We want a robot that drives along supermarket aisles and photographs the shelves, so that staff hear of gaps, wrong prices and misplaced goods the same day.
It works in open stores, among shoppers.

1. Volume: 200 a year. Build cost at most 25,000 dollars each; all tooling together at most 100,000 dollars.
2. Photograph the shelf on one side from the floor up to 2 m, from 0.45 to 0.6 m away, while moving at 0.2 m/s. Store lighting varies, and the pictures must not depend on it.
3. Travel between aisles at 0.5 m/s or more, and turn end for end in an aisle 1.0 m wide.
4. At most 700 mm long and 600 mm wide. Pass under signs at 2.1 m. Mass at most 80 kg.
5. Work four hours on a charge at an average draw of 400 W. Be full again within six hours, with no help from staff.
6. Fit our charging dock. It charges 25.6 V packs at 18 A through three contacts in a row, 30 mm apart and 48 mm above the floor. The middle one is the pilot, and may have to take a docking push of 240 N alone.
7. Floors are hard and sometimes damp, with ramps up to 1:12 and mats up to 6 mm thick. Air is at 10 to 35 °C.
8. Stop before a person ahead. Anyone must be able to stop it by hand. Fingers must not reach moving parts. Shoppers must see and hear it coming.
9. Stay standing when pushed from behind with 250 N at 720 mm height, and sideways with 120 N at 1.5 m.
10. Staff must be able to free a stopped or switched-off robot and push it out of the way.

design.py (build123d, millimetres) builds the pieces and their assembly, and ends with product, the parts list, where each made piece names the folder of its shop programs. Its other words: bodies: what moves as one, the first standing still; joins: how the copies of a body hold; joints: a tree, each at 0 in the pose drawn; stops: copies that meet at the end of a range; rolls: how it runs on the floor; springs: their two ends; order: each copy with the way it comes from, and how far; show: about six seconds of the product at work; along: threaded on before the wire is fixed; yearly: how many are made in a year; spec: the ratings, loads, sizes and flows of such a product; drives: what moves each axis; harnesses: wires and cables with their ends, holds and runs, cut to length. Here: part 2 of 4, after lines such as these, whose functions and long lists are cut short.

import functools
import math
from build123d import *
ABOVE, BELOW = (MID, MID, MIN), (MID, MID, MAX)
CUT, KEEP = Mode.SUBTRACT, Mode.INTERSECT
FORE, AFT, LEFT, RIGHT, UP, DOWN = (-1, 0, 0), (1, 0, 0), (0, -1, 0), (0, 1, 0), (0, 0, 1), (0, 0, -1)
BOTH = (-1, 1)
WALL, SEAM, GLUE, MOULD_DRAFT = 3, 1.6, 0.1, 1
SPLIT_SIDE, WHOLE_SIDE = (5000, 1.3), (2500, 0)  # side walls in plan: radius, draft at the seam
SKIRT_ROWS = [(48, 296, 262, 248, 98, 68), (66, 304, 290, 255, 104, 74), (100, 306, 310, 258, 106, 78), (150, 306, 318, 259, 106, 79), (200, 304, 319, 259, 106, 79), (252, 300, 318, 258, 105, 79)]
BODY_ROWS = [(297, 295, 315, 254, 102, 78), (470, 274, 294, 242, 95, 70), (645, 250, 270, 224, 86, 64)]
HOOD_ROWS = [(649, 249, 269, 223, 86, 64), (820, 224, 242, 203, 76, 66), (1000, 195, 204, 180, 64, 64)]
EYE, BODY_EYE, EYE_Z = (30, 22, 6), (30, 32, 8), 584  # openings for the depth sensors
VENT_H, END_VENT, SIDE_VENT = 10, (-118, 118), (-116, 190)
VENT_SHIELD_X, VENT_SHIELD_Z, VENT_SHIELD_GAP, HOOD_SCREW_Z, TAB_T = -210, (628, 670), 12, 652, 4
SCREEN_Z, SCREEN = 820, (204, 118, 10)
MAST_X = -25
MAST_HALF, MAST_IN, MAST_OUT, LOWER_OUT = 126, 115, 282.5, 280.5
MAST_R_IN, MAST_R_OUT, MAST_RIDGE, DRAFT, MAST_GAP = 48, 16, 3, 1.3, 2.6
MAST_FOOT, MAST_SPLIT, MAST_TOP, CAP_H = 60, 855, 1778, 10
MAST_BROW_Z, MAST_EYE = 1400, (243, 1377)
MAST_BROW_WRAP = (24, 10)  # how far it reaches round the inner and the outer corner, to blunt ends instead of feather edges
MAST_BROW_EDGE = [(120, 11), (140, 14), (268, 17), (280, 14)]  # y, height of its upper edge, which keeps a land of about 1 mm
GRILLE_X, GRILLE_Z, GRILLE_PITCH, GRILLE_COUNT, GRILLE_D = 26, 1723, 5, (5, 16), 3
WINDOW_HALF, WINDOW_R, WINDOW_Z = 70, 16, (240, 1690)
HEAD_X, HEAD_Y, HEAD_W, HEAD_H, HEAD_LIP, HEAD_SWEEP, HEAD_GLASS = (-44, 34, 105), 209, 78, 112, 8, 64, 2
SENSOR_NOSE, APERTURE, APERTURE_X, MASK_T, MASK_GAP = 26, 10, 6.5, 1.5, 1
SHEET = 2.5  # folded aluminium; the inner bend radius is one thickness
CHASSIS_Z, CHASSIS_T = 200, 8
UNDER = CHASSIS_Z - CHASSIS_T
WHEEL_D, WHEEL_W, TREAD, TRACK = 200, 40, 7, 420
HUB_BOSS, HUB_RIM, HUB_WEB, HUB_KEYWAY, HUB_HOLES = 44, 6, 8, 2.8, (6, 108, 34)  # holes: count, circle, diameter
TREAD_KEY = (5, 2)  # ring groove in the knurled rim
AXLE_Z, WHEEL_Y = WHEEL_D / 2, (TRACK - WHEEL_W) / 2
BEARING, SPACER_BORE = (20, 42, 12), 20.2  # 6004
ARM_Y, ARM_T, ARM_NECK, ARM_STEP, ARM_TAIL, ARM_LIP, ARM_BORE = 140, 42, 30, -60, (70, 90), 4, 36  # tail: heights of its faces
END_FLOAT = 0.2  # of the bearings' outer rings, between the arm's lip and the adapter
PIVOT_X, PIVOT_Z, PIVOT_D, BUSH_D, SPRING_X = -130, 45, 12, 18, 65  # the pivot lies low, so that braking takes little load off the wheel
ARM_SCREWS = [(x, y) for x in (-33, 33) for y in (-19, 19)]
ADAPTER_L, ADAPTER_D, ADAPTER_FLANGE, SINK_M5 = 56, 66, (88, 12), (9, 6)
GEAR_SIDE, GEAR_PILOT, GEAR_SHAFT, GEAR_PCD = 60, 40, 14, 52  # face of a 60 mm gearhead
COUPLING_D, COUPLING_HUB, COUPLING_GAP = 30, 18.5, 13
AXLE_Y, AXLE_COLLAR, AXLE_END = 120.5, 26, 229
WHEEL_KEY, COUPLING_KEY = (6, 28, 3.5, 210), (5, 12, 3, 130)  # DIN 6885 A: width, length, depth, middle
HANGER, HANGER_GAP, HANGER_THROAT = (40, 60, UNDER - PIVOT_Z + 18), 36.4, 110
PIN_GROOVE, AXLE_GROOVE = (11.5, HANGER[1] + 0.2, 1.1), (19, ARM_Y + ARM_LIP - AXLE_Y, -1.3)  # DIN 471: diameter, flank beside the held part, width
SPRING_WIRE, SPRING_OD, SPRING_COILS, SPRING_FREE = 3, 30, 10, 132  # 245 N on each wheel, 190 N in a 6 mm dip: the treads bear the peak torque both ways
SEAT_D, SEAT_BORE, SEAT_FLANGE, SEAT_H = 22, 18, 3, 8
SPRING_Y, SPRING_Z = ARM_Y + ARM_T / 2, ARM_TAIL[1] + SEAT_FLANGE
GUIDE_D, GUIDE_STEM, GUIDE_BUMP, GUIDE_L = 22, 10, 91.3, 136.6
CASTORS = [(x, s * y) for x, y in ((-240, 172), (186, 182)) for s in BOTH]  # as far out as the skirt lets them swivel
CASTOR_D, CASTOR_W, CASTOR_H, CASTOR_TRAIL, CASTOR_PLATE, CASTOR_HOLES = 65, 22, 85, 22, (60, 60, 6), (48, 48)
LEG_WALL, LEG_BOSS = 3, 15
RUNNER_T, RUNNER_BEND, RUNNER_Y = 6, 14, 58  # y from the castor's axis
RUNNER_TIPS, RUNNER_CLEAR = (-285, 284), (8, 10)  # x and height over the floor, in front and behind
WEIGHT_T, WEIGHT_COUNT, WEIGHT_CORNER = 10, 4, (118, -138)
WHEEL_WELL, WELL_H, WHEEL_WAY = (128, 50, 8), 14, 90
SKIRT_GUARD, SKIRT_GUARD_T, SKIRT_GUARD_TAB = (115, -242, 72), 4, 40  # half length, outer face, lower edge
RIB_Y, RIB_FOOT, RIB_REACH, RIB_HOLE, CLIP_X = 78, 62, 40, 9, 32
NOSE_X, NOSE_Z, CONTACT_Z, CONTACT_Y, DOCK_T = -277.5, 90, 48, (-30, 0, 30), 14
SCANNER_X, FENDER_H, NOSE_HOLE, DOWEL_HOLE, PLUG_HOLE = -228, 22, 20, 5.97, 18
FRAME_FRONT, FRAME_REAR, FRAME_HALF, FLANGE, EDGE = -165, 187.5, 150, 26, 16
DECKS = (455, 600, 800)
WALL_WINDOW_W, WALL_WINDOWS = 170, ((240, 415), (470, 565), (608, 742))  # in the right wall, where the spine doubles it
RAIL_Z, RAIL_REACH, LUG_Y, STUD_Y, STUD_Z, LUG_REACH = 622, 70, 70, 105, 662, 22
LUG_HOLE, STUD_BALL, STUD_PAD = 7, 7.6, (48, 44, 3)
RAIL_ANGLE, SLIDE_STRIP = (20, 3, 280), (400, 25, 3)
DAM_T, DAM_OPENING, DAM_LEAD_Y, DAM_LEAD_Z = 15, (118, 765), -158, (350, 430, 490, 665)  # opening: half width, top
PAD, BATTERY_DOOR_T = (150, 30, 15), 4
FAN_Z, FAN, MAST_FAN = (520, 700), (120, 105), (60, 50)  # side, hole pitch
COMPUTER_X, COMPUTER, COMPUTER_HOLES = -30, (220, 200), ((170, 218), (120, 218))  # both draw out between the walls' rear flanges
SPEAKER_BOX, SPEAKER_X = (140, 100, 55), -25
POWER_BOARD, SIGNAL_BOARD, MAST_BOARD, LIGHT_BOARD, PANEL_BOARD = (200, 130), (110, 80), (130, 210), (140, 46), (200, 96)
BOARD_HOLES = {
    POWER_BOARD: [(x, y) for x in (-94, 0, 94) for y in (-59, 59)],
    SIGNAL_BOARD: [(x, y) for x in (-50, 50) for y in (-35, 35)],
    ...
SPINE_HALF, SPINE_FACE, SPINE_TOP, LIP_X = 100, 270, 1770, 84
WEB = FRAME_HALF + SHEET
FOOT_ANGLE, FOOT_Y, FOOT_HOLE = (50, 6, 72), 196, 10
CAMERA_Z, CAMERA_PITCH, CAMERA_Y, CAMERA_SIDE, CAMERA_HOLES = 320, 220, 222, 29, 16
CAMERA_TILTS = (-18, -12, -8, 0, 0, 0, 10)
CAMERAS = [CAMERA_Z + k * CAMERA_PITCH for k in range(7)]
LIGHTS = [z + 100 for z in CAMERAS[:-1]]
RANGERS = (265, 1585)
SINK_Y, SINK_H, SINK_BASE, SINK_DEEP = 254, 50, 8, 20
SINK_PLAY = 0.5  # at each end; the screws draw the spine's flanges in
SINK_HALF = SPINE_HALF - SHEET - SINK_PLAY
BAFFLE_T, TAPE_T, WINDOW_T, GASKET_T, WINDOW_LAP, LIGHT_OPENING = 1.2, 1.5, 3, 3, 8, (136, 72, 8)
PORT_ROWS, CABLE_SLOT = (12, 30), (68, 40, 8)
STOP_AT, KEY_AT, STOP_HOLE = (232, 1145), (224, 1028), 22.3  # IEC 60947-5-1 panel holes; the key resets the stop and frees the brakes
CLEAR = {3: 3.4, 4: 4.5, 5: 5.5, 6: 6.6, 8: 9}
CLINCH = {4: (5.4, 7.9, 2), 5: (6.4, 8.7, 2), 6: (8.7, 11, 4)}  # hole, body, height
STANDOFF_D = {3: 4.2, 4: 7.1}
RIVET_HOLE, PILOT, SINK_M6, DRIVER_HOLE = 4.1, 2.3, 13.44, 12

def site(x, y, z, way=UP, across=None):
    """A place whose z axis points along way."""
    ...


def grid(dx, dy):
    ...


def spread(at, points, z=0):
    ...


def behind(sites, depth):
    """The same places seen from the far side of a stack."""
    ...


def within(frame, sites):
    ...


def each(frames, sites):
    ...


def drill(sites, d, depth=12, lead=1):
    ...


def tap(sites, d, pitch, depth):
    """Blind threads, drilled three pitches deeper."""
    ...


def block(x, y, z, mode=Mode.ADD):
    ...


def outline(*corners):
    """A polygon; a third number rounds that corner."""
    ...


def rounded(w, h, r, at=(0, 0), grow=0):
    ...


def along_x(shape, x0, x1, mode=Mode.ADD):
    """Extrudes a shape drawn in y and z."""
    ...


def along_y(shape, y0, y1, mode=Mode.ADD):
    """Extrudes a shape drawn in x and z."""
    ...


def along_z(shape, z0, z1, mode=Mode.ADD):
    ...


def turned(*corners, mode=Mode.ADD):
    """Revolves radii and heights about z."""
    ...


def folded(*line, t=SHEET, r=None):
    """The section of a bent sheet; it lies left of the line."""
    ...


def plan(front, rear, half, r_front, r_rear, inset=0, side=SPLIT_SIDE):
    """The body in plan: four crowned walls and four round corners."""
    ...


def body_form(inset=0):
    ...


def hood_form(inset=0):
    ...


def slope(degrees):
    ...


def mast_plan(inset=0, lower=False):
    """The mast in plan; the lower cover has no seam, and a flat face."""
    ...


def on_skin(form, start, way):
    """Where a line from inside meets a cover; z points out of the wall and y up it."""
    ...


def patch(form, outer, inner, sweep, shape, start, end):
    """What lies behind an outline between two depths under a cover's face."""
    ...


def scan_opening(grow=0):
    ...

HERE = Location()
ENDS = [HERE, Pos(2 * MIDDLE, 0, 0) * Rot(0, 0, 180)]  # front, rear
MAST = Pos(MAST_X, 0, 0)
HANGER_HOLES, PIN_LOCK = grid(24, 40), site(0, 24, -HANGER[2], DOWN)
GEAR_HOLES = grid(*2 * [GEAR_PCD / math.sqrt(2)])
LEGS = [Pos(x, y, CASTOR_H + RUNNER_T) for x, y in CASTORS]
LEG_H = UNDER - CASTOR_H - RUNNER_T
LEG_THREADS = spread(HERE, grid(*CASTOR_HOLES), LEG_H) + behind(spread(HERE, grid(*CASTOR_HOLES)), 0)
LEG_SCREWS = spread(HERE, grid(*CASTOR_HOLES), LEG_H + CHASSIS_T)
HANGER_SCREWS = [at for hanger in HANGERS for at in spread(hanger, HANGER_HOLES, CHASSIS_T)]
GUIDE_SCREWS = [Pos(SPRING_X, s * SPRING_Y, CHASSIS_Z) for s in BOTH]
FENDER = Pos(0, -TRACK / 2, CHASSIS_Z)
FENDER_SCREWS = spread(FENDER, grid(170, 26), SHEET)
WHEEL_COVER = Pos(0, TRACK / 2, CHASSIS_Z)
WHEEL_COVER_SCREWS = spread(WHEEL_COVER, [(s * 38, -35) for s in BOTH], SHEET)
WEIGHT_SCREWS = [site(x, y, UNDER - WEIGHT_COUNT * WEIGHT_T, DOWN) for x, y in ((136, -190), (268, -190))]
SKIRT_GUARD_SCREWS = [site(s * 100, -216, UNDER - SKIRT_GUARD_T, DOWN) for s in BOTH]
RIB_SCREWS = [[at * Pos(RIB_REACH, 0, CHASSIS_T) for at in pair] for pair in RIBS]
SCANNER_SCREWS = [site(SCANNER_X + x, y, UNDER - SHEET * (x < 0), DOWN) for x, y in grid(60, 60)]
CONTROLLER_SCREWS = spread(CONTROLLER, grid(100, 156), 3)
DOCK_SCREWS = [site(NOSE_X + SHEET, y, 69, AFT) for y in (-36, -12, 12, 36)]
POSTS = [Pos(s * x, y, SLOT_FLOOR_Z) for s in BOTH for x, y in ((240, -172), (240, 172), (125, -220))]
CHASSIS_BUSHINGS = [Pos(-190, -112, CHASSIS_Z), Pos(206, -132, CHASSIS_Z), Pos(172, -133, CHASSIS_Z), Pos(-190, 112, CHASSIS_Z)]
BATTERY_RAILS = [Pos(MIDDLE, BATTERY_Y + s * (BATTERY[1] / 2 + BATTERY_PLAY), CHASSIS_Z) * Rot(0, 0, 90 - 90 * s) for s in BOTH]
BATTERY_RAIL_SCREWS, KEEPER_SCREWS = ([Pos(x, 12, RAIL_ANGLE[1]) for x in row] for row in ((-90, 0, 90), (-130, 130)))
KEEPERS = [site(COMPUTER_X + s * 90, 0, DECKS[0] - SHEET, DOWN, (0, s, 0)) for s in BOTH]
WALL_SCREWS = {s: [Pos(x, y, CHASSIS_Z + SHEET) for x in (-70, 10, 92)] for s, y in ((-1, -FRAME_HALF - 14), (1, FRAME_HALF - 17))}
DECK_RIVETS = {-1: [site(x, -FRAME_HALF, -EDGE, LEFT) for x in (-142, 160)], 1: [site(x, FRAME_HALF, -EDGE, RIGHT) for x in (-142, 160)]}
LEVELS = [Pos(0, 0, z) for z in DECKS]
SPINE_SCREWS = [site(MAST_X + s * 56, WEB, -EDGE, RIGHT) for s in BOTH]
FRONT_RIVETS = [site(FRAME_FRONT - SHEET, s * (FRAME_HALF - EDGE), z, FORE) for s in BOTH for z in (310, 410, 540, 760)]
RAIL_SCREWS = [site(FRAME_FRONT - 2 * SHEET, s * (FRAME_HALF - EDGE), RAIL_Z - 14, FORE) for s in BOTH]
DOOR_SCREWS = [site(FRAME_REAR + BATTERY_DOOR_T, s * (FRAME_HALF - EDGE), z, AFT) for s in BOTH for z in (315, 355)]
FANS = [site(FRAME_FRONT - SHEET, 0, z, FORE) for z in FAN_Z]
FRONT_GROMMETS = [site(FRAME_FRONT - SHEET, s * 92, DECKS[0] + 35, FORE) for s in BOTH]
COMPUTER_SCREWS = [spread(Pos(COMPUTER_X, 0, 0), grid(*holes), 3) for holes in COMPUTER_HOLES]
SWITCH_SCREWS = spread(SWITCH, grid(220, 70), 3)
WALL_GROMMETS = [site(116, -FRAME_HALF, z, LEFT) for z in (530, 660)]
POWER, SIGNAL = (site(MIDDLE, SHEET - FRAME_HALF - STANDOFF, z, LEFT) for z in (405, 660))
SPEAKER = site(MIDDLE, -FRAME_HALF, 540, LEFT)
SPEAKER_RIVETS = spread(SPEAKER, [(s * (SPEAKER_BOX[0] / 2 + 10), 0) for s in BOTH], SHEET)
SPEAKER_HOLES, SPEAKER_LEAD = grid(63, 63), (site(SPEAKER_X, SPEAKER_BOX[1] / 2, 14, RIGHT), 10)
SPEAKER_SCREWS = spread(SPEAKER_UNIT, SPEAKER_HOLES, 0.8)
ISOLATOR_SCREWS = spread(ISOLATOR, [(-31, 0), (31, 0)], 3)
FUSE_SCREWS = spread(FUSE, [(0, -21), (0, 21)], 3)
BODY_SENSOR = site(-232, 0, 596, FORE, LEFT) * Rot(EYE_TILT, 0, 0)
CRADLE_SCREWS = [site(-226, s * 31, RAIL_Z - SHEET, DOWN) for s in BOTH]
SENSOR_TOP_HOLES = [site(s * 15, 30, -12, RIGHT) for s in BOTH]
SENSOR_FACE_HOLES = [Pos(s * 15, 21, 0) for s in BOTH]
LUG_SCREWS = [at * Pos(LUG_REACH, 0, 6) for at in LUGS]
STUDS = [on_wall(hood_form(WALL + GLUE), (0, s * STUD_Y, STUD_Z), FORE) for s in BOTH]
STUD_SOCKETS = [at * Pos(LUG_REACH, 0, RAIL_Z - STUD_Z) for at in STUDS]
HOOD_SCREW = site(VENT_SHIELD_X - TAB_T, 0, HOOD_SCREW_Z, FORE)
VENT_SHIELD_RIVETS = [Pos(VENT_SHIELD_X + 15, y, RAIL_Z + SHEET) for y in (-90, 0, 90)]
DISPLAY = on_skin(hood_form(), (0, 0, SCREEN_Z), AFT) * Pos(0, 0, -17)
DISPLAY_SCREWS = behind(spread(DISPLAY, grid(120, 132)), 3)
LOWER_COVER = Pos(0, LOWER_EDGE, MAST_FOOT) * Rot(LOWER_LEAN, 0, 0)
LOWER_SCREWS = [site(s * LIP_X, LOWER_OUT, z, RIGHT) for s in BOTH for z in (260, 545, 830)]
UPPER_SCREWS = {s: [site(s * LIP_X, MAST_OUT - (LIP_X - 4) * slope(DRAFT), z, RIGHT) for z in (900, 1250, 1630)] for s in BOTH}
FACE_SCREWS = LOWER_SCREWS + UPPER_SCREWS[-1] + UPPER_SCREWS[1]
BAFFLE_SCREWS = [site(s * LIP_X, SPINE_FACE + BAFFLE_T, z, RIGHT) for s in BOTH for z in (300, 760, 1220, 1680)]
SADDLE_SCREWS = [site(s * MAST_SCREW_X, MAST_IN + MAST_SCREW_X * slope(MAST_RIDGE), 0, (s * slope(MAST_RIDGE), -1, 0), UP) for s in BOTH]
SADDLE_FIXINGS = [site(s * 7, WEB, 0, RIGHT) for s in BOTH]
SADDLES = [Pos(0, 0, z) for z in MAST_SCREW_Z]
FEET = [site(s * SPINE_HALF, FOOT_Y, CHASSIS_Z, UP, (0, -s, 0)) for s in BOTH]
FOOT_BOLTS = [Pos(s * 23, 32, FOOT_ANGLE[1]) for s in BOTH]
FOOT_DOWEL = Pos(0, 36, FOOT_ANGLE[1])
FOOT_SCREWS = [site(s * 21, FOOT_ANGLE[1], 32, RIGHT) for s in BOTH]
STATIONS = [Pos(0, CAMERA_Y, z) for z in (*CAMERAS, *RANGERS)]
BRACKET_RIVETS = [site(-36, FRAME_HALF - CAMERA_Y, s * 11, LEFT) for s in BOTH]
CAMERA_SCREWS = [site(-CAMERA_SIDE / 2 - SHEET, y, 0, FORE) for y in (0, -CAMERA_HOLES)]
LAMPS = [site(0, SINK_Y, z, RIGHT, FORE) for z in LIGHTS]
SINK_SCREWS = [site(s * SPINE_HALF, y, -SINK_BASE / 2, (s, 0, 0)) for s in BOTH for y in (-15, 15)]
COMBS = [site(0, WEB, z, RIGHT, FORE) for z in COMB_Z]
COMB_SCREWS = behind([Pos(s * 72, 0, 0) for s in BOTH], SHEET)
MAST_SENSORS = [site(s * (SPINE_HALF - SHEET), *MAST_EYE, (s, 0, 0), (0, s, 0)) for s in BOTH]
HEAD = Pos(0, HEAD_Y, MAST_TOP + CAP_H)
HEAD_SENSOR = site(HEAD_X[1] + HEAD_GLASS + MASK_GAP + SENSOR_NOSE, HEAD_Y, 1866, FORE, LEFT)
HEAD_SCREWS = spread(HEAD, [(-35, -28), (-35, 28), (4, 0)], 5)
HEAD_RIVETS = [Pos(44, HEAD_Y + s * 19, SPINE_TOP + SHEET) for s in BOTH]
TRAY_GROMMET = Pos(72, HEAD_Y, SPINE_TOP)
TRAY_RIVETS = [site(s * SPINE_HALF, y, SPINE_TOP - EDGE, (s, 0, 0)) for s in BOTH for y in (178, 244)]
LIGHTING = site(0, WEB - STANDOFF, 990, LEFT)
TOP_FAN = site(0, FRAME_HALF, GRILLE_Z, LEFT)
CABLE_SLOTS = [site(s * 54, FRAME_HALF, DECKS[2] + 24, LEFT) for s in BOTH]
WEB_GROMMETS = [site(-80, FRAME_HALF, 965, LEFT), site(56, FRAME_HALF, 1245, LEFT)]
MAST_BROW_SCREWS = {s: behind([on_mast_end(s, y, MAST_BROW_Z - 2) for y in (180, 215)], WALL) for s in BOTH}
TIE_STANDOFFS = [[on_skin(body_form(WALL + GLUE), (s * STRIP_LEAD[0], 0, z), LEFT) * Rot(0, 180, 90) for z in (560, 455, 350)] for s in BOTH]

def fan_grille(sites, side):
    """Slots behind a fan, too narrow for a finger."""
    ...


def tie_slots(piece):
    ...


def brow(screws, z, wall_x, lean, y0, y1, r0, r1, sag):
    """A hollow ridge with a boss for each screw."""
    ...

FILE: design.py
def make_display_bezel():
    with BuildPart() as bezel:
        along_z(rounded(*SCREEN, grow=13), 0, 20)
        add(DISPLAY.inverse() * hood_form(WALL + GLUE), mode=KEEP)
        add(DISPLAY.inverse() * patch(hood_form, 0, 4, along_x, rounded(*SCREEN, (0, SCREEN_Z), -0.3), 200, 300))
        along_z(rounded(*SCREEN, grow=-4), -1, 20, CUT)
        drill(within(DISPLAY, DISPLAY_SCREWS), PILOT, 11)
    return bezel.part


def make_hood_stud():
    """Bonded inside the hood, which it locates; its ball snaps through a rubber socket in the cover rail."""
    seat, (wide, high, t) = RAIL_Z + 2 - STUD_Z, STUD_PAD
    top = high * slope(8) + t
    with BuildPart() as ball:
        turned((0, 8), (8, 8), (8, -6), (6, seat), (3.5, seat), (3.5, seat - 6.5), (STUD_BALL / 2, seat - 8), (STUD_BALL / 2, seat - 9), (2, seat - 14), (0, seat - 14))
    with BuildPart() as stud:
        along_y(outline((-1, 0), (t, 0), (top, high), (-1, high)), -wide / 2, wide / 2)
        for end in ENDS:
            add((end * STUDS[0]).inverse() * hood_form(WALL + GLUE), mode=KEEP)
        along_y(outline((1, 0), (LUG_REACH, -6), (LUG_REACH, 8), (top - 2, high - 4)), -7, 7)
        add(Pos(LUG_REACH, 0, 0) * ball.part)
    return stud.part


def make_hood_tab():
    """Bonded inside the hood over each end vent; a screw, reached through the vent, locks it to the vent shield."""
    low, foot, top = HOOD_SCREW_Z - 8, HOOD_ROWS[0][0] + VENT_H + 1, STUD_Z + STUD_PAD[1]
    x0, x1 = (on_skin(hood_form(WALL + GLUE), (0, 1, z), FORE).position.X + STUD_PAD[2] for z in (foot, top))
    with BuildPart() as tab:
        along_y(outline((x0 - 5, foot), (x0, foot), (x1, top), (x0 - 5, top)), -30, 30)
        for end in ENDS:
            add(end.inverse() * hood_form(WALL + GLUE), mode=KEEP)
        for y in (-12, 9):
            along_y(outline((x0 - 1, foot), (VENT_SHIELD_X - TAB_T, low), (VENT_SHIELD_X - TAB_T, VENT_SHIELD_Z[1]), (x1 - 2, top - 4)), y, y + 3)
        along_y(outline((VENT_SHIELD_X - TAB_T, low), (VENT_SHIELD_X - 2, low), (VENT_SHIELD_X, low + 3), (VENT_SHIELD_X, VENT_SHIELD_Z[1]), (VENT_SHIELD_X - TAB_T, VENT_SHIELD_Z[1])), -12, 12)
        drill([HOOD_SCREW], 6)
    return tab.part


def make_side_vent_shield():
    """Hangs behind the side vent on three bonded pads; air passes over and under it, fingers don't."""
    (x0, x1), (low, top), foot = SIDE_VENT, VENT_SHIELD_Z, HOOD_ROWS[0][0] + VENT_H + 1
    face, back = (plan(*HOOD_ROWS[0][1:], WALL + VENT_SHIELD_GAP + t, WHOLE_SIDE) for t in (0, TAB_T))
    with BuildPart() as shield:
        for x in (x0 + 15, (x0 + x1) / 2, x1 - 15):
            block((x - 12, x + 12), (-230, -190), (foot, top + 6))
        add(hood_form(WALL + GLUE), mode=KEEP)
        along_z(face, low, top)
        along_z(back, low, top + 6, CUT)
        block((x0 - 8, x1 + 12), (-230, -180), (low, top + 6), KEEP)
    return shield.part


# ======== Mast covers and head

def grille(side):
    columns, rows = GRILLE_COUNT
    return [(side * GRILLE_X + (i - (columns - 1) / 2) * GRILLE_PITCH, GRILLE_Z + (j - (rows - 1) / 2) * GRILLE_PITCH) for i in range(columns) for j in range(rows)]


def mast_cover(side):
    with BuildPart() as cover:
        along_z(mast_plan(), MAST_SPLIT + SEAM / 2, MAST_TOP - 0.3)
        along_z(mast_plan(WALL), MAST_SPLIT, MAST_TOP, CUT)
        block((side * SEAM / 2, -side * 200), (100, 300), (MAST_SPLIT, MAST_TOP), CUT)
        along_y(scan_opening(), 260, 300, CUT)
        along_x(rounded(*EYE, MAST_EYE), -140, 140, CUT)
        drill(each(SADDLES, SADDLE_SCREWS) + UPPER_SCREWS[side], CLEAR[4])
        drill(MAST_BROW_SCREWS[side], CLEAR[3])
        drill([site(x, MAST_IN, z, LEFT) for x, z in grille(side)], GRILLE_D)
        if side > 0:
            drill([site(MAST_HALF, *at, AFT) for at in (STOP_AT, KEY_AT)], STOP_HOLE)
    return cover.part


def make_front_mast_cover():
    return mast_cover(-1)


def make_rear_mast_cover():
    return mast_cover(1)


def make_lower_mast_cover():
    with BuildPart() as upright:
        along_z(mast_plan(lower=True), MAST_FOOT, MAST_SPLIT - SEAM / 2)
        along_z(mast_plan(WALL, lower=True), MAST_FOOT, MAST_SPLIT, CUT)
        along_y(scan_opening(), 260, 300, CUT)
        drill(LOWER_SCREWS, CLEAR[4])
    with BuildPart() as cover:
        add(LOWER_COVER.inverse() * upright.part)
        split(bisect_by=Plane.XZ, keep=Keep.BOTTOM)
    return cover.part


def make_front_mast_brow():
    with BuildPart() as piece:
        add(brow(MAST_BROW_SCREWS[-1], MAST_BROW_Z, 3 - MAST_HALF, 0, MAST_IN + 5, LOWER_OUT - 2, MAST_R_IN, 14, 0.5))
        along_z(mast_plan(), MAST_SPLIT, MAST_TOP, CUT)
        for wrap, y in zip(MAST_BROW_WRAP, (MAST_IN, MAST_OUT)):
            block((wrap - MAST_HALF, 0), (y, (MAST_IN + MAST_OUT) / 2), (MAST_SPLIT, MAST_TOP), CUT)
        along_x(outline(*[(y, MAST_BROW_Z + dz) for y, dz in MAST_BROW_EDGE], (MAST_OUT, MAST_TOP), (MAST_IN, MAST_TOP)), -2 * MAST_HALF, 0, CUT)
        drill(MAST_BROW_SCREWS[-1], PILOT, 11)
    return piece.part


def make_rear_mast_brow():
    with BuildPart() as piece:
        add(make_front_mast_brow())
        mirror(about=Plane.YZ, mode=Mode.REPLACE)
    return piece.part


def make_mast_cap():
    bosses = [Pos(at.position.X, at.position.Y, CAP_H) for at in HEAD_SCREWS]
    with BuildPart() as core:
        along_z(mast_plan(1), 0, CAP_H - 1)
        fillet(core.edges().group_by(Axis.Z)[-1], 7)
    with BuildPart() as cap:
        along_z(mast_plan(), 0, CAP_H)
        fillet(cap.edges().group_by(Axis.Z)[-1], 8)
        block((-SEAM / 2, SEAM / 2), (100, 300), (0, CAP_H), CUT)  # the covers' seam runs on over the top
        add(core.part)
        along_z(mast_plan(WALL + 0.4), -6, 0)  # lip inside the covers
        along_z(mast_plan(WALL + 3), -6, CAP_H - WALL, CUT)
        with Locations(*bosses):
            Cylinder(7, MAST_TOP + CAP_H - SPINE_TOP, align=BELOW)
        drill(bosses, CLEAR[4], 20)
        along_z(rounded(60, 60, 4, (HEAD_SENSOR.position.X, HEAD_Y)), 0, CAP_H, CUT)
    return cap.part


def head_window(grow=0):
    return rounded(HEAD_W - 12, 44, 3, (0, 83), grow)


def head_form(inset=0):
    toe, back = HEAD_X[0] + inset, HEAD_X[2] - inset
    lip, top, half, lean = HEAD_LIP - inset, HEAD_H - inset, HEAD_W / 2 - inset, slope(MOULD_DRAFT)
    centre, r = Vector(HEAD_X[1] - HEAD_SWEEP + HEAD_LIP, HEAD_SWEEP), HEAD_SWEEP - lip
    knee = centre + Vector(r, 0).rotate(Axis.Z, -MOULD_DRAFT)
    with BuildPart() as body:
        with BuildSketch(Plane.XZ):
            with BuildLine():
                Polyline((centre.X, lip), (toe + lip * lean, lip), (toe, 0), (back, 0), (back - top * lean, top), (knee.X + (top - knee.Y) * lean, top), knee)
                RadiusArc(knee, (centre.X, lip), r)
            make_face()
        extrude(amount=HEAD_W, both=True)
        along_x(outline((-half, 0), (half, 0), (half - top * lean, top), (top * lean - half, top)), toe, back, KEEP)
        fillet([e for e in body.edges() if e.center().Z > 1 and (abs(e.center().Y) > 1 or e.center().Z > top - 1 or e.center().X < toe + 1)], 4 - inset)
    return body.part


def head_openings():
    """The window's rebate and the opening behind it."""
    face = HEAD_X[1]
    with BuildPart() as opening:
        along_x(head_window(0.3), face - 150, face + HEAD_GLASS)
        along_x(head_window(-2), face, face + 5)
    return opening.part


def head_outside():
    with BuildPart() as body:
        add(head_form())
        with Locations(*within(HEAD, HEAD_SCREWS)):
            Cone(4.2, 4.6, 20, align=ABOVE, mode=CUT)
    return body.part


def make_head():
    with BuildPart() as room:
        add(head_form(WALL))
        with Locations(*within(HEAD, HEAD_SCREWS)), Locations((0, 0, -5)):
            Cone(6, 6.5, 25, align=ABOVE, mode=CUT)
    with BuildPart() as head:
        add(head_outside())
        add([room.part, head_openings()], mode=CUT)
        drill(within(HEAD, HEAD_SCREWS), CLEAR[4])
    return head.part


def make_head_window():
    with BuildPart() as window:
        along_x(head_window(), HEAD_X[1], HEAD_X[1] + HEAD_GLASS)
    return window.part


def make_sensor_mask():
    """Squeezed between the head's depth sensor and its window, it keeps the emitter's reflection out of the receiver."""
    with BuildPart() as mask:
        along_z(rounded(*EYE, grow=-1), 0, MASK_T)
        drill([Pos(s * APERTURE_X, 0, MASK_T) for s in BOTH], APERTURE)
    return mask.part


# ======== Chassis and running gear

def chassis_threads():
    """Tapped holes in the chassis, by size."""
    return {4: [*FENDER_SCREWS, *WHEEL_COVER_SCREWS, *CONTROLLER_SCREWS],
            5: [*POSTS, *each(BATTERY_RAILS, BATTERY_RAIL_SCREWS)],
            6: [*WALL_SCREWS[-1], *WALL_SCREWS[1], *SKIRT_GUARD_SCREWS],
            8: [*each([MAST], each(FEET, FOOT_BOLTS)), *WEIGHT_SCREWS]}


def from_above(sites):
    return [Pos(at.position.X, at.position.Y, 0) for at in sites]


def chassis_blank():
    with BuildPart() as plate:
        along_z(plan(*SKIRT_ROWS[4][1:], 8, WHOLE_SIDE), -CHASSIS_T, 0)
        along_z(rounded(2 * MAST_HALF + 14, 80, 5, (MAST_X, 274)), -CHASSIS_T, 0, CUT)
        along_z(rounded(2 * SPINE_HALF + 16, 70, 8, (MAST_X, SPINE_FACE - 34)), -CHASSIS_T, 0)  # under the mast
        along_z(rounded(*WHEEL_WELL, (0, TRACK / 2)), -CHASSIS_T, 0, CUT)
        along_z(rounded(WHEEL_WAY, 100, 8, (0, TRACK / 2 + 50)), -CHASSIS_T, 0, CUT)  # the right wheel comes off through here
        along_z(rounded(WHEEL_WELL[0], 100, 8, (0, -TRACK / 2 - 25)), -CHASSIS_T, 0, CUT)
        drill(from_above(CHASSIS_BUSHINGS), 22)
    return plate.part


def make_chassis():
    with BuildPart() as plate:
        add(chassis_blank())
        for d, sites in chassis_threads().items():
            drill(from_above(sites), d)
        drill(from_above(SCANNER_SCREWS), CLEAR[5])
        drill(from_above(RIB_SCREWS[0] + RIB_SCREWS[1]), RIB_HOLE)
        drill(from_above([MAST * FEET[0] * FOOT_DOWEL]), DOWEL_HOLE)
        with Locations(*from_above(HANGER_SCREWS + GUIDE_SCREWS + each(LEGS, LEG_SCREWS))):
            CounterSinkHole(CLEAR[6] / 2, SINK_M6 / 2, CHASSIS_T, 90)
    return plate.part


def make_counterweight():
    """A stack of these hangs under the chassis, round the castor leg opposite the mast, and brings the centre of mass between the wheels."""
    (x, y), (leg_x, leg_y), way = WEIGHT_CORNER, CASTORS[2], CASTOR_PLATE[0] + 4
    with BuildPart() as plate:
        along_z(outline((x, -300), (x, y, 5), (350, y), (350, -300)), 0, WEIGHT_T)
        along_z(plan(*SKIRT_ROWS[3][1:], 10), 0, WEIGHT_T, KEEP)
        along_z(rounded(way, 2 * way, 5, (leg_x, leg_y + way / 2)), 0, WEIGHT_T, CUT)
        along_z(rounded(26, 12, 5, (x, POSTS[-1].position.Y)), 0, WEIGHT_T, CUT)
        drill(from_above(POSTS + WEIGHT_SCREWS), CLEAR[8], 0, WEIGHT_T)
    return plate.part


def leg_section():
    """A square tube with a screw boss in each corner: its outside and its hollow."""
    half = CASTOR_PLATE[0] / 2
    return [[(a, b), (b, a), (-b, a), (-a, b), (-a, -b), (-b, -a), (b, -a), (a, -b)] for a, b in ((half, half - LEG_WALL), (half - LEG_WALL, half - LEG_WALL - LEG_BOSS))]


def make_castor_leg():
    outside, hollow = leg_section()
    with BuildPart() as leg:
        along_z(outline(*outside), 0, LEG_H)
        along_z(outline(*hollow), 0, LEG_H, CUT)
        tap(LEG_THREADS, 6, 1, 15)
    return leg.part

def runner(k):
    """An anti-tip foot, clamped between a castor and its leg. It passes inboard of the swivelling wheel, and clears a 6 mm mat."""
    x, y = CASTORS[k]
    out, inward, half = math.copysign(1, x), -math.copysign(1, y), CASTOR_PLATE[0] / 2 + 2
    tip, sole = abs(RUNNER_TIPS[x > 0] - x), RUNNER_CLEAR[x > 0] - CASTOR_H
    line = [(inward * RUNNER_Y, sole), (inward * RUNNER_Y, 0), (-inward * half, 0)]
    side = [(-half, RUNNER_T), (half, RUNNER_T), (half, -24, 10), (tip, sole + 16, 5), (tip - 6, sole, 5), (tip - 22, sole, 10), (-half, -34, 10)]
    with BuildPart() as foot:
        along_x(folded(*(line if y > 0 else line[::-1]), t=RUNNER_T, r=RUNNER_BEND), -tip, tip)
        along_y(outline(*[(out * c[0], *c[1:]) for c in side]), -70, 70, KEEP)
        drill(spread(HERE, grid(*CASTOR_HOLES), RUNNER_T), CLEAR[6])
        drill([Pos(0, 0, RUNNER_T)], 36)
    return foot.part


def make_front_left_runner():
    return runner(0)


def make_front_right_runner():
    return runner(1)


def make_rear_left_runner():
    return runner(2)


def make_rear_right_runner():
    return runner(3)


def hanger_outline():
    w, h, gap = HANGER[1] / 2, HANGER[2], HANGER_GAP / 2
    return outline((-w, 0), (-w, -h, 2), (-gap, -h, 1), (-gap, HANGER_THROAT - h, 9), (gap, HANGER_THROAT - h, 9), (gap, -h, 1), (w, -h, 2), (w, 0))


def make_hanger():
    with BuildPart() as hanger:
        along_x(hanger_outline(), -HANGER[0] / 2, HANGER[0] / 2)
        drill([site(0, HANGER[1] / 2, PIVOT_Z - UNDER, RIGHT)], PIVOT_D, HANGER[1])
        tap(spread(HERE, HANGER_HOLES), 6, 1, 15)
        drill([PIN_LOCK], 5, 15)
    return hanger.part


def clip_groove(d, z, width):
    turned((d / 2, z), (d / 2 + 1, z), (d / 2 + 1, z + width), (d / 2, z + width), mode=CUT)


def pin_profile():
    r, end = PIVOT_D / 2 - 0.02, HANGER[1] + 5
    return [(7.5, -3), (8, -2.5), (8, 0), (r, 0), (r, end - 1), (r - 1, end)]


def make_pivot_pin():
    with BuildPart() as pin:
        turned((0, -3), *pin_profile(), (0, pin_profile()[-1][1]))
        clip_groove(*PIN_GROOVE)
    return pin.part


def arm_outline(up=1):
    """About the axle, for the left arm; the right one has up = -1."""
    drop, nose, (under, over) = PIVOT_Z - AXLE_Z, PIVOT_X - 16, (z - AXLE_Z for z in ARM_TAIL)
    corners = [(nose, drop + 9, 15), (-43, 30, 20), (41, 30, 8), (41, over, 8.5), (SPRING_X + 20, over, 3), (SPRING_X + 20, under, 3),
               (-60, under, 40), (PIVOT_X + 6, drop - 16, 15), (nose, drop - 16, 15)]
    return outline(*[(x, up * y, r) for x, y, r in corners])


def make_left_swing_arm():
    seat, r = ARM_T - ARM_LIP, BEARING[1] / 2
    with BuildPart() as arm:
        along_z(arm_outline(), 0, ARM_T)
        block((PIVOT_X - 20, ARM_STEP), (-AXLE_Z, 35), (ARM_NECK, ARM_T), CUT)
        turned((0, 0), (r + 0.5, 0), (r, 0.5), (r, seat), (ARM_BORE / 2, seat), (ARM_BORE / 2, ARM_T), (0, ARM_T), mode=CUT)  # 42 H7 for two 6004 bearings
        drill([Pos(PIVOT_X, PIVOT_Z - AXLE_Z, ARM_NECK)], BUSH_D, ARM_NECK)
        drill([site(SPRING_X, ARM_TAIL[1] - AXLE_Z, ARM_T / 2, RIGHT)], SEAT_D, ARM_TAIL[1] - ARM_TAIL[0])
        drill(spread(HERE, ARM_SCREWS, ARM_T), CLEAR[5], ARM_T)
        drill(spread(HERE, ARM_SCREWS, ARM_T), *SINK_M5)
    return arm.part


def make_right_swing_arm():
    with BuildPart() as arm:
        add(make_left_swing_arm())
        mirror(about=Plane.XZ, mode=Mode.REPLACE)
    return arm.part


def axle_profile():
    """Radius and distance from the robot's middle."""
    stub, journal, seat, collar = GEAR_SHAFT / 2 - 0.01, BEARING[0] / 2 + 0.004, BEARING[0] / 2 - 0.015, AXLE_COLLAR / 2  # journals ground to 20 k6
    step, face = AXLE_Y + COUPLING_HUB, ARM_Y + ARM_T - ARM_LIP
    return [(stub - 0.5, AXLE_Y), (stub, AXLE_Y + 0.5), (stub, step), (journal - 0.5, step), (journal, step + 0.5), (journal, face), (collar, face),
            (collar, WHEEL_Y), (seat, WHEEL_Y), (seat, AXLE_END - 1), (seat - 1, AXLE_END)]


def key_outline(key):
    with BuildSketch() as shape:
        SlotOverall(key[1], key[0], rotation=90)
    return shape.sketch.face()


def make_axle():
    with BuildPart() as axle:
        turned((0, 0), *[(r, y - AXLE_Y) for r, y in axle_profile()], (0, AXLE_END - AXLE_Y))
        clip_groove(*AXLE_GROOVE)
        for key, d in ((WHEEL_KEY, BEARING[0]), (COUPLING_KEY, GEAR_SHAFT)):
            along_x(Pos(0, key[3] - AXLE_Y) * key_outline(key), d / 2 - key[2], d / 2 + 1, CUT)
        tap([Pos(0, 0, AXLE_END - AXLE_Y)], 8, 1.25, 17)
    return axle.part


def make_bearing_spacer():
    """Lies between the inner rings, so that the second bearing is pressed home without loading the balls."""
    with BuildPart() as ring:
        Cylinder(AXLE_COLLAR / 2, ARM_T - 2 * ARM_LIP - 2 * BEARING[2], align=ABOVE)
        Hole(SPACER_BORE / 2)
    return ring.part


def adapter_profile():
    body, flange, spigot, under = ADAPTER_D / 2, ADAPTER_FLANGE[0] / 2, BEARING[1] / 2 - 0.02, ADAPTER_L - ADAPTER_FLANGE[1]
    end = ADAPTER_L + ARM_LIP - END_FLOAT
    return [(body - 1, 0), (body, 1), (body, under), (flange - 0.5, under), (flange, under + 0.5), (flange, ADAPTER_L - 0.5), (flange - 0.5, ADAPTER_L),
            (spigot, ADAPTER_L), (spigot, end - 0.5), (spigot - 0.5, end)]


def adapter_bore():
    return [(GEAR_PILOT / 2 + 0.5, 0), (GEAR_PILOT / 2, 0.5), (GEAR_PILOT / 2, 4), (ARM_BORE / 2, 4), (ARM_BORE / 2, adapter_profile()[-1][1])]  # 40 H7 for the gearhead's pilot


def make_motor_adapter():
    with BuildPart() as adapter:
        turned(*adapter_profile(), *adapter_bore()[::-1])
        drill(spread(HERE, GEAR_HOLES, ADAPTER_L), CLEAR[5], ADAPTER_L)
        drill(spread(HERE, GEAR_HOLES, ADAPTER_L), *SINK_M5)
        drill(spread(HERE, ARM_SCREWS, ADAPTER_L), 5, ADAPTER_FLANGE[1])
    return adapter.part


def tread_key():
    rim, (z0, z1) = WHEEL_D / 2 - TREAD, ((WHEEL_W + s * TREAD_KEY[0]) / 2 for s in BOTH)
    return (rim, z1), (rim - TREAD_KEY[1], z1), (rim - TREAD_KEY[1], z0), (rim, z0)


def make_wheel_hub():
    """Dished from the inboard side only, so that it lies on a whole face while it is milled."""
    rim, boss, bore, deep = WHEEL_D / 2 - TREAD, HUB_BOSS / 2, BEARING[0] / 2, WHEEL_W - HUB_WEB
    count, circle, d = HUB_HOLES
    with BuildPart() as hub:
        turned((bore, 0.8), (bore + 0.8, 0), (rim, 0), (rim, WHEEL_W), (bore, WHEEL_W))
        turned((boss, 0), (rim - HUB_RIM, 0), (rim - HUB_RIM, deep), (boss, deep), mode=CUT)
        turned(*tread_key(), mode=CUT)
        with PolarLocations(circle / 2, count):
            Hole(d / 2)
        block((0, bore + HUB_KEYWAY), (-WHEEL_KEY[0] / 2, WHEEL_KEY[0] / 2), (0, WHEEL_W), CUT)  # DIN 6885 keyway
    return hub.part


def make_tread():
    r = WHEEL_D / 2
    with BuildPart() as tread:
        turned((r - TREAD, 0), (r - 0.6, 0, 4), (r, WHEEL_W / 2), (r - 0.6, WHEEL_W, 4), (r - TREAD, WHEEL_W), *tread_key())
    return tread.part


def seat_profile():
    r = SEAT_D / 2 + 0.04
    return [(r - 0.5, -8), (r, -7.5), (r, 0), (15.5, 0), (15.5, SEAT_FLANGE), (11.5, SEAT_FLANGE), (11.5, SEAT_H)]


def make_spring_seat():
    """The spring keeps its flange on the arm over the whole travel."""
    with BuildPart() as seat:
        turned((SEAT_BORE / 2, -8), *seat_profile(), (SEAT_BORE / 2, SEAT_H))
    return seat.part


def make_spring():
    with BuildPart() as spring:
        Cylinder(SPRING_OD / 2, UNDER - SPRING_Z, align=ABOVE)
        Hole(SPRING_OD / 2 - SPRING_WIRE)
    return spring.part


def guide_profile():
    r, stem = GUIDE_D / 2, GUIDE_STEM / 2
    return [(r, 0), (r, GUIDE_BUMP - 0.5), (r - 0.5, GUIDE_BUMP), (stem, GUIDE_BUMP), (stem, GUIDE_L - 0.3), (stem - 0.3, GUIDE_L)]


def make_spring_guide():
    """Its shoulder is the arm's bump stop, and the washer on its end the droop stop."""
    with BuildPart() as guide:
        turned((0, 0), *guide_profile(), (0, GUIDE_L))
        tap([site(0, 0, 0, DOWN), Pos(0, 0, GUIDE_L)], 6, 1, 15)
    return guide.part


def make_fender():
    with BuildPart() as fender:
        along_y(folded((-95, 0), (-68, 0), (-68, FENDER_H), (68, FENDER_H), (68, 0), (95, 0)), -25, 25)
        drill(within(FENDER, FENDER_SCREWS), CLEAR[4])
    return fender.part


def make_wheel_cover():
    """Shuts the right wheel off from the cameras in the mast."""
    with BuildPart() as cover:
        along_z(rounded(*WHEEL_WELL, grow=2), 0, WELL_H + 2)
        fillet(cover.edges().group_by(Axis.Z)[-1], 2)
        along_z(rounded(WHEEL_WAY + 8, 98, 6, (0, 8)), 0, SHEET)
        along_z(rounded(*WHEEL_WELL), 0, WELL_H, CUT)
        drill(within(WHEEL_COVER, WHEEL_COVER_SCREWS), CLEAR[4])
    return cover.part


def make_skirt_guard():
    """Stands between the left wheel and the skirts' seam."""
    half, y, foot = SKIRT_GUARD
    with BuildPart() as guard:
        along_x(folded((y + SKIRT_GUARD_TAB, UNDER), (y, UNDER), (y, foot), t=SKIRT_GUARD_T), -half, half)
        fillet(guard.edges().filter_by(Axis.Y).group_by(Axis.Z)[0], 12)
        along_y(rounded(2 * (half - SKIRT_GUARD_TAB), 40, 4, (0, UNDER)), y, y + SKIRT_GUARD_TAB, CUT)
        along_y(rounded(24, 44, 11, (0, AXLE_Z + 2)), y, y + SKIRT_GUARD_T, CUT)  # the wheel's screw swings here
        drill(SKIRT_GUARD_SCREWS, CLEAR[6])
    return guard.part


def make_nose_bracket():
    """Its cheeks bear on the chassis when the robot pushes into its dock."""
    half, foot, heel = 56, CONTACT_Z + 14, NOSE_X + 64
    with BuildPart() as bracket:
        along_z(folded((heel, half), (NOSE_X, half), (NOSE_X, -half), (heel, -half)), foot, UNDER)
        along_y(outline((NOSE_X, foot), (NOSE_X + 24, foot, 5), (heel, UNDER - 16, 10), (heel, UNDER, 2), (NOSE_X, UNDER)), -half, half, KEEP)
        block((NOSE_X, NOSE_X + SHEET), (-45, 45), (UNDER - 8, UNDER), CUT)  # bend relief
        along_y(folded((NOSE_X + 32, UNDER), (NOSE_X, UNDER), (NOSE_X, UNDER - 20)), -42, 42)
        drill(SCANNER_SCREWS[:2], CLEAR[5])
        drill(DOCK_SCREWS, CLEAR[3])
        drill([site(NOSE_X, 0, NOSE_Z, FORE)], 18.5)
    return bracket.part


def make_dock_block():
    with BuildPart() as dock:
        along_x(rounded(86, 37, 5, (0, CONTACT_Z + 8.5)), NOSE_X - DOCK_T, NOSE_X)
        drill(DOCK_SCREWS, PILOT, 11)
        drill([site(NOSE_X, y, CONTACT_Z, AFT) for y in CONTACT_Y], CLEAR[5], DOCK_T)
    return dock.part


def contact_profile():
    return [(6, -3), (7, -2), (7, 0), (2.5, 0), (2.5, 25.5), (2, 26)]


def make_dock_contact():
    with BuildPart() as contact:
        turned((0, -3), *contact_profile(), (0, contact_profile()[-1][1]))
    return contact.part


# ======== Frame

def angle_bar(leg, t, length):
    along_x(outline((0, 0), (leg, 0), (leg, t), (t, t), (t, leg), (0, leg)), -length / 2, length / 2)


def make_battery_rail():
    with BuildPart() as rail:
        angle_bar(*RAIL_ANGLE)
        drill(BATTERY_RAIL_SCREWS, CLEAR[5])
    return rail.part


def make_battery_keeper():
    # lies across under the lowest deck, stiffens it and holds the battery down through its seal
    with BuildPart() as keeper:
        angle_bar(*RAIL_ANGLE)
        drill(KEEPER_SCREWS, CLEAR[5])
    return keeper.part


def make_battery_pad():
    with BuildPart() as pad:
        along_z(rounded(*PAD[:2], 5), 0, PAD[2])
    return pad.part


def side_wall(side):
    """A tall channel with a foot; both feet point to the left."""
    y, tip = side * FRAME_HALF, side * (FRAME_HALF - FLANGE)
    along_z(folded(*[(FRAME_FRONT, tip), (FRAME_FRONT, y), (FRAME_REAR, y), (FRAME_REAR, tip)][::-side]), CHASSIS_Z + 10, DECKS[2])
    heel = y + SHEET * (side < 0)
    along_x(folded((heel - 28, CHASSIS_Z), (heel, CHASSIS_Z), (heel, CHASSIS_Z + 20)), FRAME_FRONT + 30, FRAME_REAR - 30)
    drill(WALL_SCREWS[side], CLEAR[6])
    drill(each(LEVELS, DECK_RIVETS[side]) + FRONT_RIVETS, RIVET_HOLE)
    drill(each(ENDS, RAIL_SCREWS) + DOOR_SCREWS, CLINCH[5][0])


def make_left_wall():
    with BuildPart() as wall:
        side_wall(-1)
        drill(spread(POWER, BOARD_HOLES[POWER_BOARD]) + spread(SIGNAL, BOARD_HOLES[SIGNAL_BOARD]), STANDOFF_D[3])
        drill(SPEAKER_RIVETS, RIVET_HOLE)
        drill(WALL_GROMMETS, 20)
        drill(ISOLATOR_SCREWS, CLINCH[4][0])
        tie_slots("Left wall")
    return wall.part


def make_right_wall():
    with BuildPart() as wall:
        side_wall(1)
        for low, high in WALL_WINDOWS:
            along_y(rounded(WALL_WINDOW_W, high - low, 12, (MAST_X, (low + high) / 2)), FRAME_HALF - SHEET, FRAME_HALF, CUT)
        drill(each(LEVELS[1:], SPINE_SCREWS), CLEAR[5])
        drill(each([MAST * at for at in STATIONS if at.position.Z < DECKS[2]], BRACKET_RIVETS), 10, lead=SHEET)  # room for the heads behind the spine
        drill(each([MAST * at for at in COMBS if at.position.Z < DECKS[2]], COMB_SCREWS), 8, lead=SHEET)
    return wall.part


def deck(nuts):
    y = FRAME_HALF - SHEET
    along_x(folded((y, -FLANGE), (y, 0), (-y, 0), (-y, -FLANGE)), FRAME_FRONT + 12, FRAME_REAR - 12)
    drill(DECK_RIVETS[-1] + DECK_RIVETS[1], RIVET_HOLE)
    drill(SPINE_SCREWS, CLINCH[5][0])
    drill(nuts, CLINCH[4][0])


def open_deck(nuts):
    deck(nuts)
    along_z(rounded(160, 240, 15, (FRAME_REAR - 10, 0)), -SHEET, 0, CUT)  # cables pass behind the computers
    along_z(rounded(160, 170, 15, (COMPUTER_X, 0)), -SHEET, 0, CUT)


def make_computer_deck():
    with BuildPart() as tray:
        open_deck(COMPUTER_SCREWS[0])
        drill(within(LEVELS[0], each(KEEPERS, KEEPER_SCREWS)), CLINCH[5][0])
    return tray.part


def make_vision_deck():
    with BuildPart() as tray:
        open_deck(COMPUTER_SCREWS[1])
        drill(COMPUTER_SCREWS[0], DRIVER_HOLE)
    return tray.part


def make_top_deck():
    with BuildPart() as tray:
        deck(within(LEVELS[2], SWITCH_SCREWS))
        drill(COMPUTER_SCREWS[0] + COMPUTER_SCREWS[1], DRIVER_HOLE)  # a long driver reaches the computers' screws
        along_z(rounded(140, 130, 15, (FRAME_REAR - 10, 55)), -SHEET, 0, CUT)
        tie_slots("Top deck")
    return tray.part


def make_front_wall():
    with BuildPart() as wall:
        along_x(rounded(2 * FRAME_HALF - 10, 490, 6, (0, 535)), FRAME_FRONT - SHEET, FRAME_FRONT)
        drill(FRONT_RIVETS, RIVET_HOLE)
        drill(RAIL_SCREWS, CLEAR[5])
        fan_grille(FANS, FAN[0])
        drill(each(FANS, spread(HERE, grid(FAN[1], FAN[1]))), CLINCH[4][0])
        drill(FRONT_GROMMETS, 30)
        tie_slots("Front wall")
    return wall.part


def make_air_dam():
    """Closes the gap between the front wall and the covers: the fans draw through the scanner's slot and the front vent, and blow out at the side and rear."""
    x, (half, top), foot = FRAME_FRONT - SHEET - DAM_T, DAM_OPENING, BODY_ROWS[0][0] + WALL + 1
    side = [on_skin(form(WALL), (x, 0, z), RIGHT) for form, heights in ((body_form, (foot, 400, 500, 590, 644)), (hood_form, (720, 790, 845, 862))) for z in heights]
    roof = [on_skin(hood_form(WALL), (x, y, top), UP) for y in (160, 145, 70)]
    rim = [(p.Y, p.Z) for p in ((at * Pos(0, 0, -0.5)).position for at in side + roof)]
    with BuildPart() as dam:
        along_x(outline(*rim, *[(-y, z) for y, z in rim[::-1]]), x, x + DAM_T)
        along_x(rounded(2 * half, 2 * top, 8), x, x + DAM_T, CUT)
        along_x(rounded(2 * FRAME_HALF - 8, FLANGE + 2, 1, (0, RAIL_Z - FLANGE / 2)), x, x + DAM_T, CUT)
        for at in TIE_STANDOFFS[0]:  # they pass as the front shell goes on
            along_x(rounded(38, 24, 3, (at.position.Y, at.position.Z)), x, x + DAM_T, CUT)
        drill([site(x, DAM_LEAD_Y, z, FORE) for z in DAM_LEAD_Z], 15, DAM_T)
    return dam.part


def make_battery_door():
    with BuildPart() as door:
        along_x(rounded(2 * FRAME_HALF - 10, 80, 6, (0, 330)), FRAME_REAR, FRAME_REAR + BATTERY_DOOR_T)
        drill(DOOR_SCREWS, CLEAR[5])
        drill(FUSE_SCREWS, CLINCH[4][0])
    return door.part


def make_cover_rail():
    x = FRAME_FRONT - SHEET
    with BuildPart() as rail:
        along_y(folded((x, RAIL_Z - FLANGE), (x, RAIL_Z), (x - RAIL_REACH, RAIL_Z)), 5 - FRAME_HALF, FRAME_HALF - 5)
        fillet(rail.edges().filter_by(Axis.Z).group_by(Axis.X)[0], 20)
        drill(RAIL_SCREWS, CLEAR[5])
        drill(LUG_SCREWS, CLINCH[4][0])
        drill(STUD_SOCKETS, 12)
        along_z(rounded(48, 47, 3, (x - RAIL_REACH, 0)), RAIL_Z - SHEET, RAIL_Z, CUT)  # for the depth sensor
        drill(CRADLE_SCREWS, CLEAR[3])
        drill(VENT_SHIELD_RIVETS, RIVET_HOLE)
    return rail.part


def make_end_vent_shield():
    """Stands on a cover rail behind the vent, and takes the hood's screw."""
    with BuildPart() as shield:
        along_y(folded((VENT_SHIELD_X, VENT_SHIELD_Z[1]), (VENT_SHIELD_X, RAIL_Z), (VENT_SHIELD_X + 24, RAIL_Z)), *END_VENT)
        fillet(shield.edges().filter_by(Axis.X).group_by(Axis.Z)[-1], 6)
        drill(VENT_SHIELD_RIVETS, RIVET_HOLE)
        drill([HOOD_SCREW], CLINCH[5][0])
    return shield.part


def make_sensor_cradle():
    """Stands astride the notch in a cover rail, and aims a depth sensor at the floor."""
    seat = BODY_SENSOR * site(0, SENSOR_TOP_HOLES[0].position.Y, 0, RIGHT)
    with BuildPart() as cradle:
        along_z(rounded(24, 72, 3, (BODY_SENSOR.position.X, 0)), RAIL_Z, RAIL_Z + 18)
        with Locations(seat):
            Box(45, 80, 30, align=BELOW, mode=CUT)
            with Locations((0, 0, SHEET)):
                Box(80, 80, 30, align=ABOVE, mode=CUT)
        drill(each([BODY_SENSOR], SENSOR_TOP_HOLES), CLEAR[3], lead=SHEET)
        drill(CRADLE_SCREWS, PILOT, 11)
    return cradle.part


def speaker_form(inset=0):
    with BuildPart() as body:
        extrude(rounded(*SPEAKER_BOX[:2], 8, grow=-inset), SPEAKER_BOX[2] - inset, taper=MOULD_DRAFT)
        fillet(body.edges().group_by(Axis.Z)[-1], 4 - inset)
        if not inset:
            along_z(rounded(SPEAKER_BOX[0] + 36, 20, 8), 0, SHEET)  # ears
    return body.part


def make_speaker_box():
    deep = SPEAKER_BOX[2]
    with BuildPart() as box:
        add(speaker_form())
        add(speaker_form(2.5), mode=CUT)
        with Locations(*spread(Pos(SPEAKER_X, 0, deep - 1), SPEAKER_HOLES)):
            Cone(3.2, 3.4, 11, align=BELOW)
        drill([Pos(SPEAKER_X, 0, deep)], 73, WALL)
        drill(within(SPEAKER, SPEAKER_RIVETS), RIVET_HOLE)
        with Locations(*within(SPEAKER, SPEAKER_SCREWS)):
            Cone(PILOT / 2 + 0.1, PILOT / 2 - 0.05, 14, align=BELOW, mode=CUT)
        drill([SPEAKER_LEAD[0]], SPEAKER_LEAD[1], 4)
    return box.part


# ======== Inside the mast

def make_spine():
    x, lip = SPINE_HALF, SPINE_HALF - FLANGE
    holes = [(each(STATIONS, BRACKET_RIVETS) + TRAY_RIVETS, RIVET_HOLE),
             (within(MAST, each(LEVELS[1:], SPINE_SCREWS)), CLEAR[5]),
             (each(FEET, FOOT_SCREWS), CLINCH[6][0]),
             (each(LAMPS, SINK_SCREWS), CLEAR[4]),
             (each(COMBS, COMB_SCREWS) + each(SADDLES, SADDLE_FIXINGS) + behind(each(MAST_SENSORS, SENSOR_FACE_HOLES), 0), CLEAR[3]),
             (spread(LIGHTING, BOARD_HOLES[MAST_BOARD]), STANDOFF_D[3]),
             (BAFFLE_SCREWS + spread(TOP_FAN, grid(MAST_FAN[1], MAST_FAN[1])), CLINCH[4][0]),
             (FACE_SCREWS, STANDOFF_D[4]),
             (WEB_GROMMETS, 20)]
    air = [site(16 * (i - 4.5 + j % 2 / 2), FRAME_HALF, z + 14 * j, LEFT) for z, rows in ((1312, 4), (1455, 3), (1522, 3)) for j in range(rows) for i in range(10 - j % 2)]
    with BuildPart() as spine:
        along_z(folded((-lip, SPINE_FACE), (-x, SPINE_FACE), (-x, FRAME_HALF), (x, FRAME_HALF), (x, SPINE_FACE), (lip, SPINE_FACE)), CHASSIS_Z, SPINE_TOP)
        for z in (*CAMERAS[:4], CAMERAS[6]):  # trussed flanges
            along_x(outline((172, z - 55, 6), (246, z - 55, 6), (172, z + 55, 6)), -x, x, CUT)
            along_x(outline((248, z + 75, 6), (174, z + 75, 6), (248, z - 35, 6)), -x, x, CUT)
        along_x(rounded(*EYE, MAST_EYE), -x, x, CUT)
        along_x(rounded(44, 60, 8, STOP_AT), x - SHEET, x, CUT)
        for at in CABLE_SLOTS:
            along_y(rounded(*CABLE_SLOT, (at.position.X, at.position.Z)), FRAME_HALF, WEB, CUT)
        tie_slots("Spine")
        fan_grille([TOP_FAN], MAST_FAN[0])
        for sites, d in [*holes, (air, 11)]:
            drill(sites, d, 14)
    return spine.part


def make_mast_foot():
    """The front one is dowelled and locates the spine; the rear one is pushed up to it in its wide holes."""
    with BuildPart() as foot:
        angle_bar(*FOOT_ANGLE)
        drill(FOOT_BOLTS, FOOT_HOLE)
        drill(FOOT_SCREWS, CLEAR[6])
        drill([FOOT_DOWEL], 6.1)
    return foot.part


def make_spine_tray():
    x = SPINE_HALF - SHEET
    with BuildPart() as tray:
        along_y(folded((x, SPINE_TOP - FLANGE), (x, SPINE_TOP), (-x, SPINE_TOP), (-x, SPINE_TOP - FLANGE)), 162, 260)
        drill(TRAY_RIVETS + HEAD_RIVETS, RIVET_HOLE)
        drill(HEAD_SCREWS, CLINCH[4][0], 30)
        drill([TRAY_GROMMET], 20)
    return tray.part


def make_head_bracket():
    x, y, z = HEAD_SENSOR.position
    with BuildPart() as bracket:
        along_y(folded((x - 27, SPINE_TOP), (x, SPINE_TOP), (x, z + 28)), y - 27, y + 27)
        along_z(rounded(40, 28, 4, (x + 7, y)), SPINE_TOP, SPINE_TOP + 40, CUT)  # the cable's way
        along_x(rounded(*EYE, (y, z)), x - SHEET, x, CUT)
        drill(HEAD_RIVETS, RIVET_HOLE)
        drill(behind(each([HEAD_SENSOR], SENSOR_FACE_HOLES), 0), CLEAR[3])
    return bracket.part


def make_camera_bracket():
    x, y = -CAMERA_SIDE / 2, WEB - CAMERA_Y
    with BuildSketch() as slot:  # the tilt is set in this slot
        SlotArc(Edge.make_circle(CAMERA_HOLES, start_angle=160, end_angle=200), CLEAR[3])
    with BuildPart() as bracket:
        along_z(folded((x - 32, y), (x, y), (x, 8)), -20, 20)
        fillet(bracket.edges().filter_by(Axis.X).group_by(Axis.Y)[-1], 8)
        drill(BRACKET_RIVETS, RIVET_HOLE)
        drill(CAMERA_SCREWS[:1], CLEAR[3])
        along_x(slot.sketch.face(), x - SHEET, x, CUT)
    return bracket.part


def sink_section():
    """Five fins behind a flat base."""
    fins = [p for y in (24, 12, 0, -12, -24) for p in ((y + 1, -SINK_BASE), (y + 1, -SINK_DEEP), (y - 1, -SINK_DEEP), (y - 1, -SINK_BASE))]
    return [(-SINK_H / 2, 0), (SINK_H / 2, 0), *fins[1:-1]]

def make_heat_sink():
    with BuildPart() as sink:
        along_x(outline(*sink_section()), -SINK_HALF, SINK_HALF)
        tap([at * Pos(0, 0, -SHEET - SINK_PLAY) for at in SINK_SCREWS], 4, 0.7, 10)
        drill(spread(HERE, BOARD_HOLES[LIGHT_BOARD]), 3, SINK_DEEP)
    return sink.part


def make_baffle():
    with BuildPart() as baffle:
        along_y(rounded(2 * SPINE_HALF - 12, WINDOW_Z[1] - WINDOW_Z[0] + 30, 6, (0, sum(WINDOW_Z) / 2)), SPINE_FACE, SPINE_FACE + BAFFLE_T)
        for z in LIGHTS:
            along_y(rounded(*LIGHT_OPENING, (0, z)), SPINE_FACE, SPINE_FACE + BAFFLE_T, CUT)
        drill([site(0, SPINE_FACE, z + (SPINE_FACE - CAMERA_Y) * slope(tilt), LEFT) for z, tilt in zip(CAMERAS, CAMERA_TILTS)], 40)
        drill([site(0, SPINE_FACE, z, LEFT) for z in RANGERS], 28)
        drill(BAFFLE_SCREWS, CLEAR[4])
        drill(FACE_SCREWS, 8)
    return baffle.part


def make_scan_window():
    with BuildPart() as window:
        along_y(scan_opening(WINDOW_LAP), 0, WINDOW_T)
    return window.part


def window_frame(t):
    with BuildPart() as frame:
        along_y(scan_opening(WINDOW_LAP), 0, t)
        along_y(scan_opening(1), 0, t, CUT)
    return frame.part


def make_window_tape():
    """Holds the window on the baffle, and shears by the 0.85 mm that each end grows in 25 K."""
    return window_frame(TAPE_T)


def make_window_gasket():
    """Closes the gap round the window and damps the covers; the mast itself is vented, not sealed."""
    return window_frame(GASKET_T)


def make_cover_saddle():
    y = MAST_IN + WALL
    with BuildPart() as saddle:
        along_z(outline((0, y), (27, y + 27 * slope(MAST_RIDGE)), (27, y + 12), (13, y + 20), (13, FRAME_HALF), (-13, FRAME_HALF), (-13, y + 20), (-27, y + 12), (-27, y + 27 * slope(MAST_RIDGE))), -8, 8)
        drill(SADDLE_SCREWS, 5, 11.5)
        drill(SADDLE_FIXINGS, PILOT, 11)
    return saddle.part
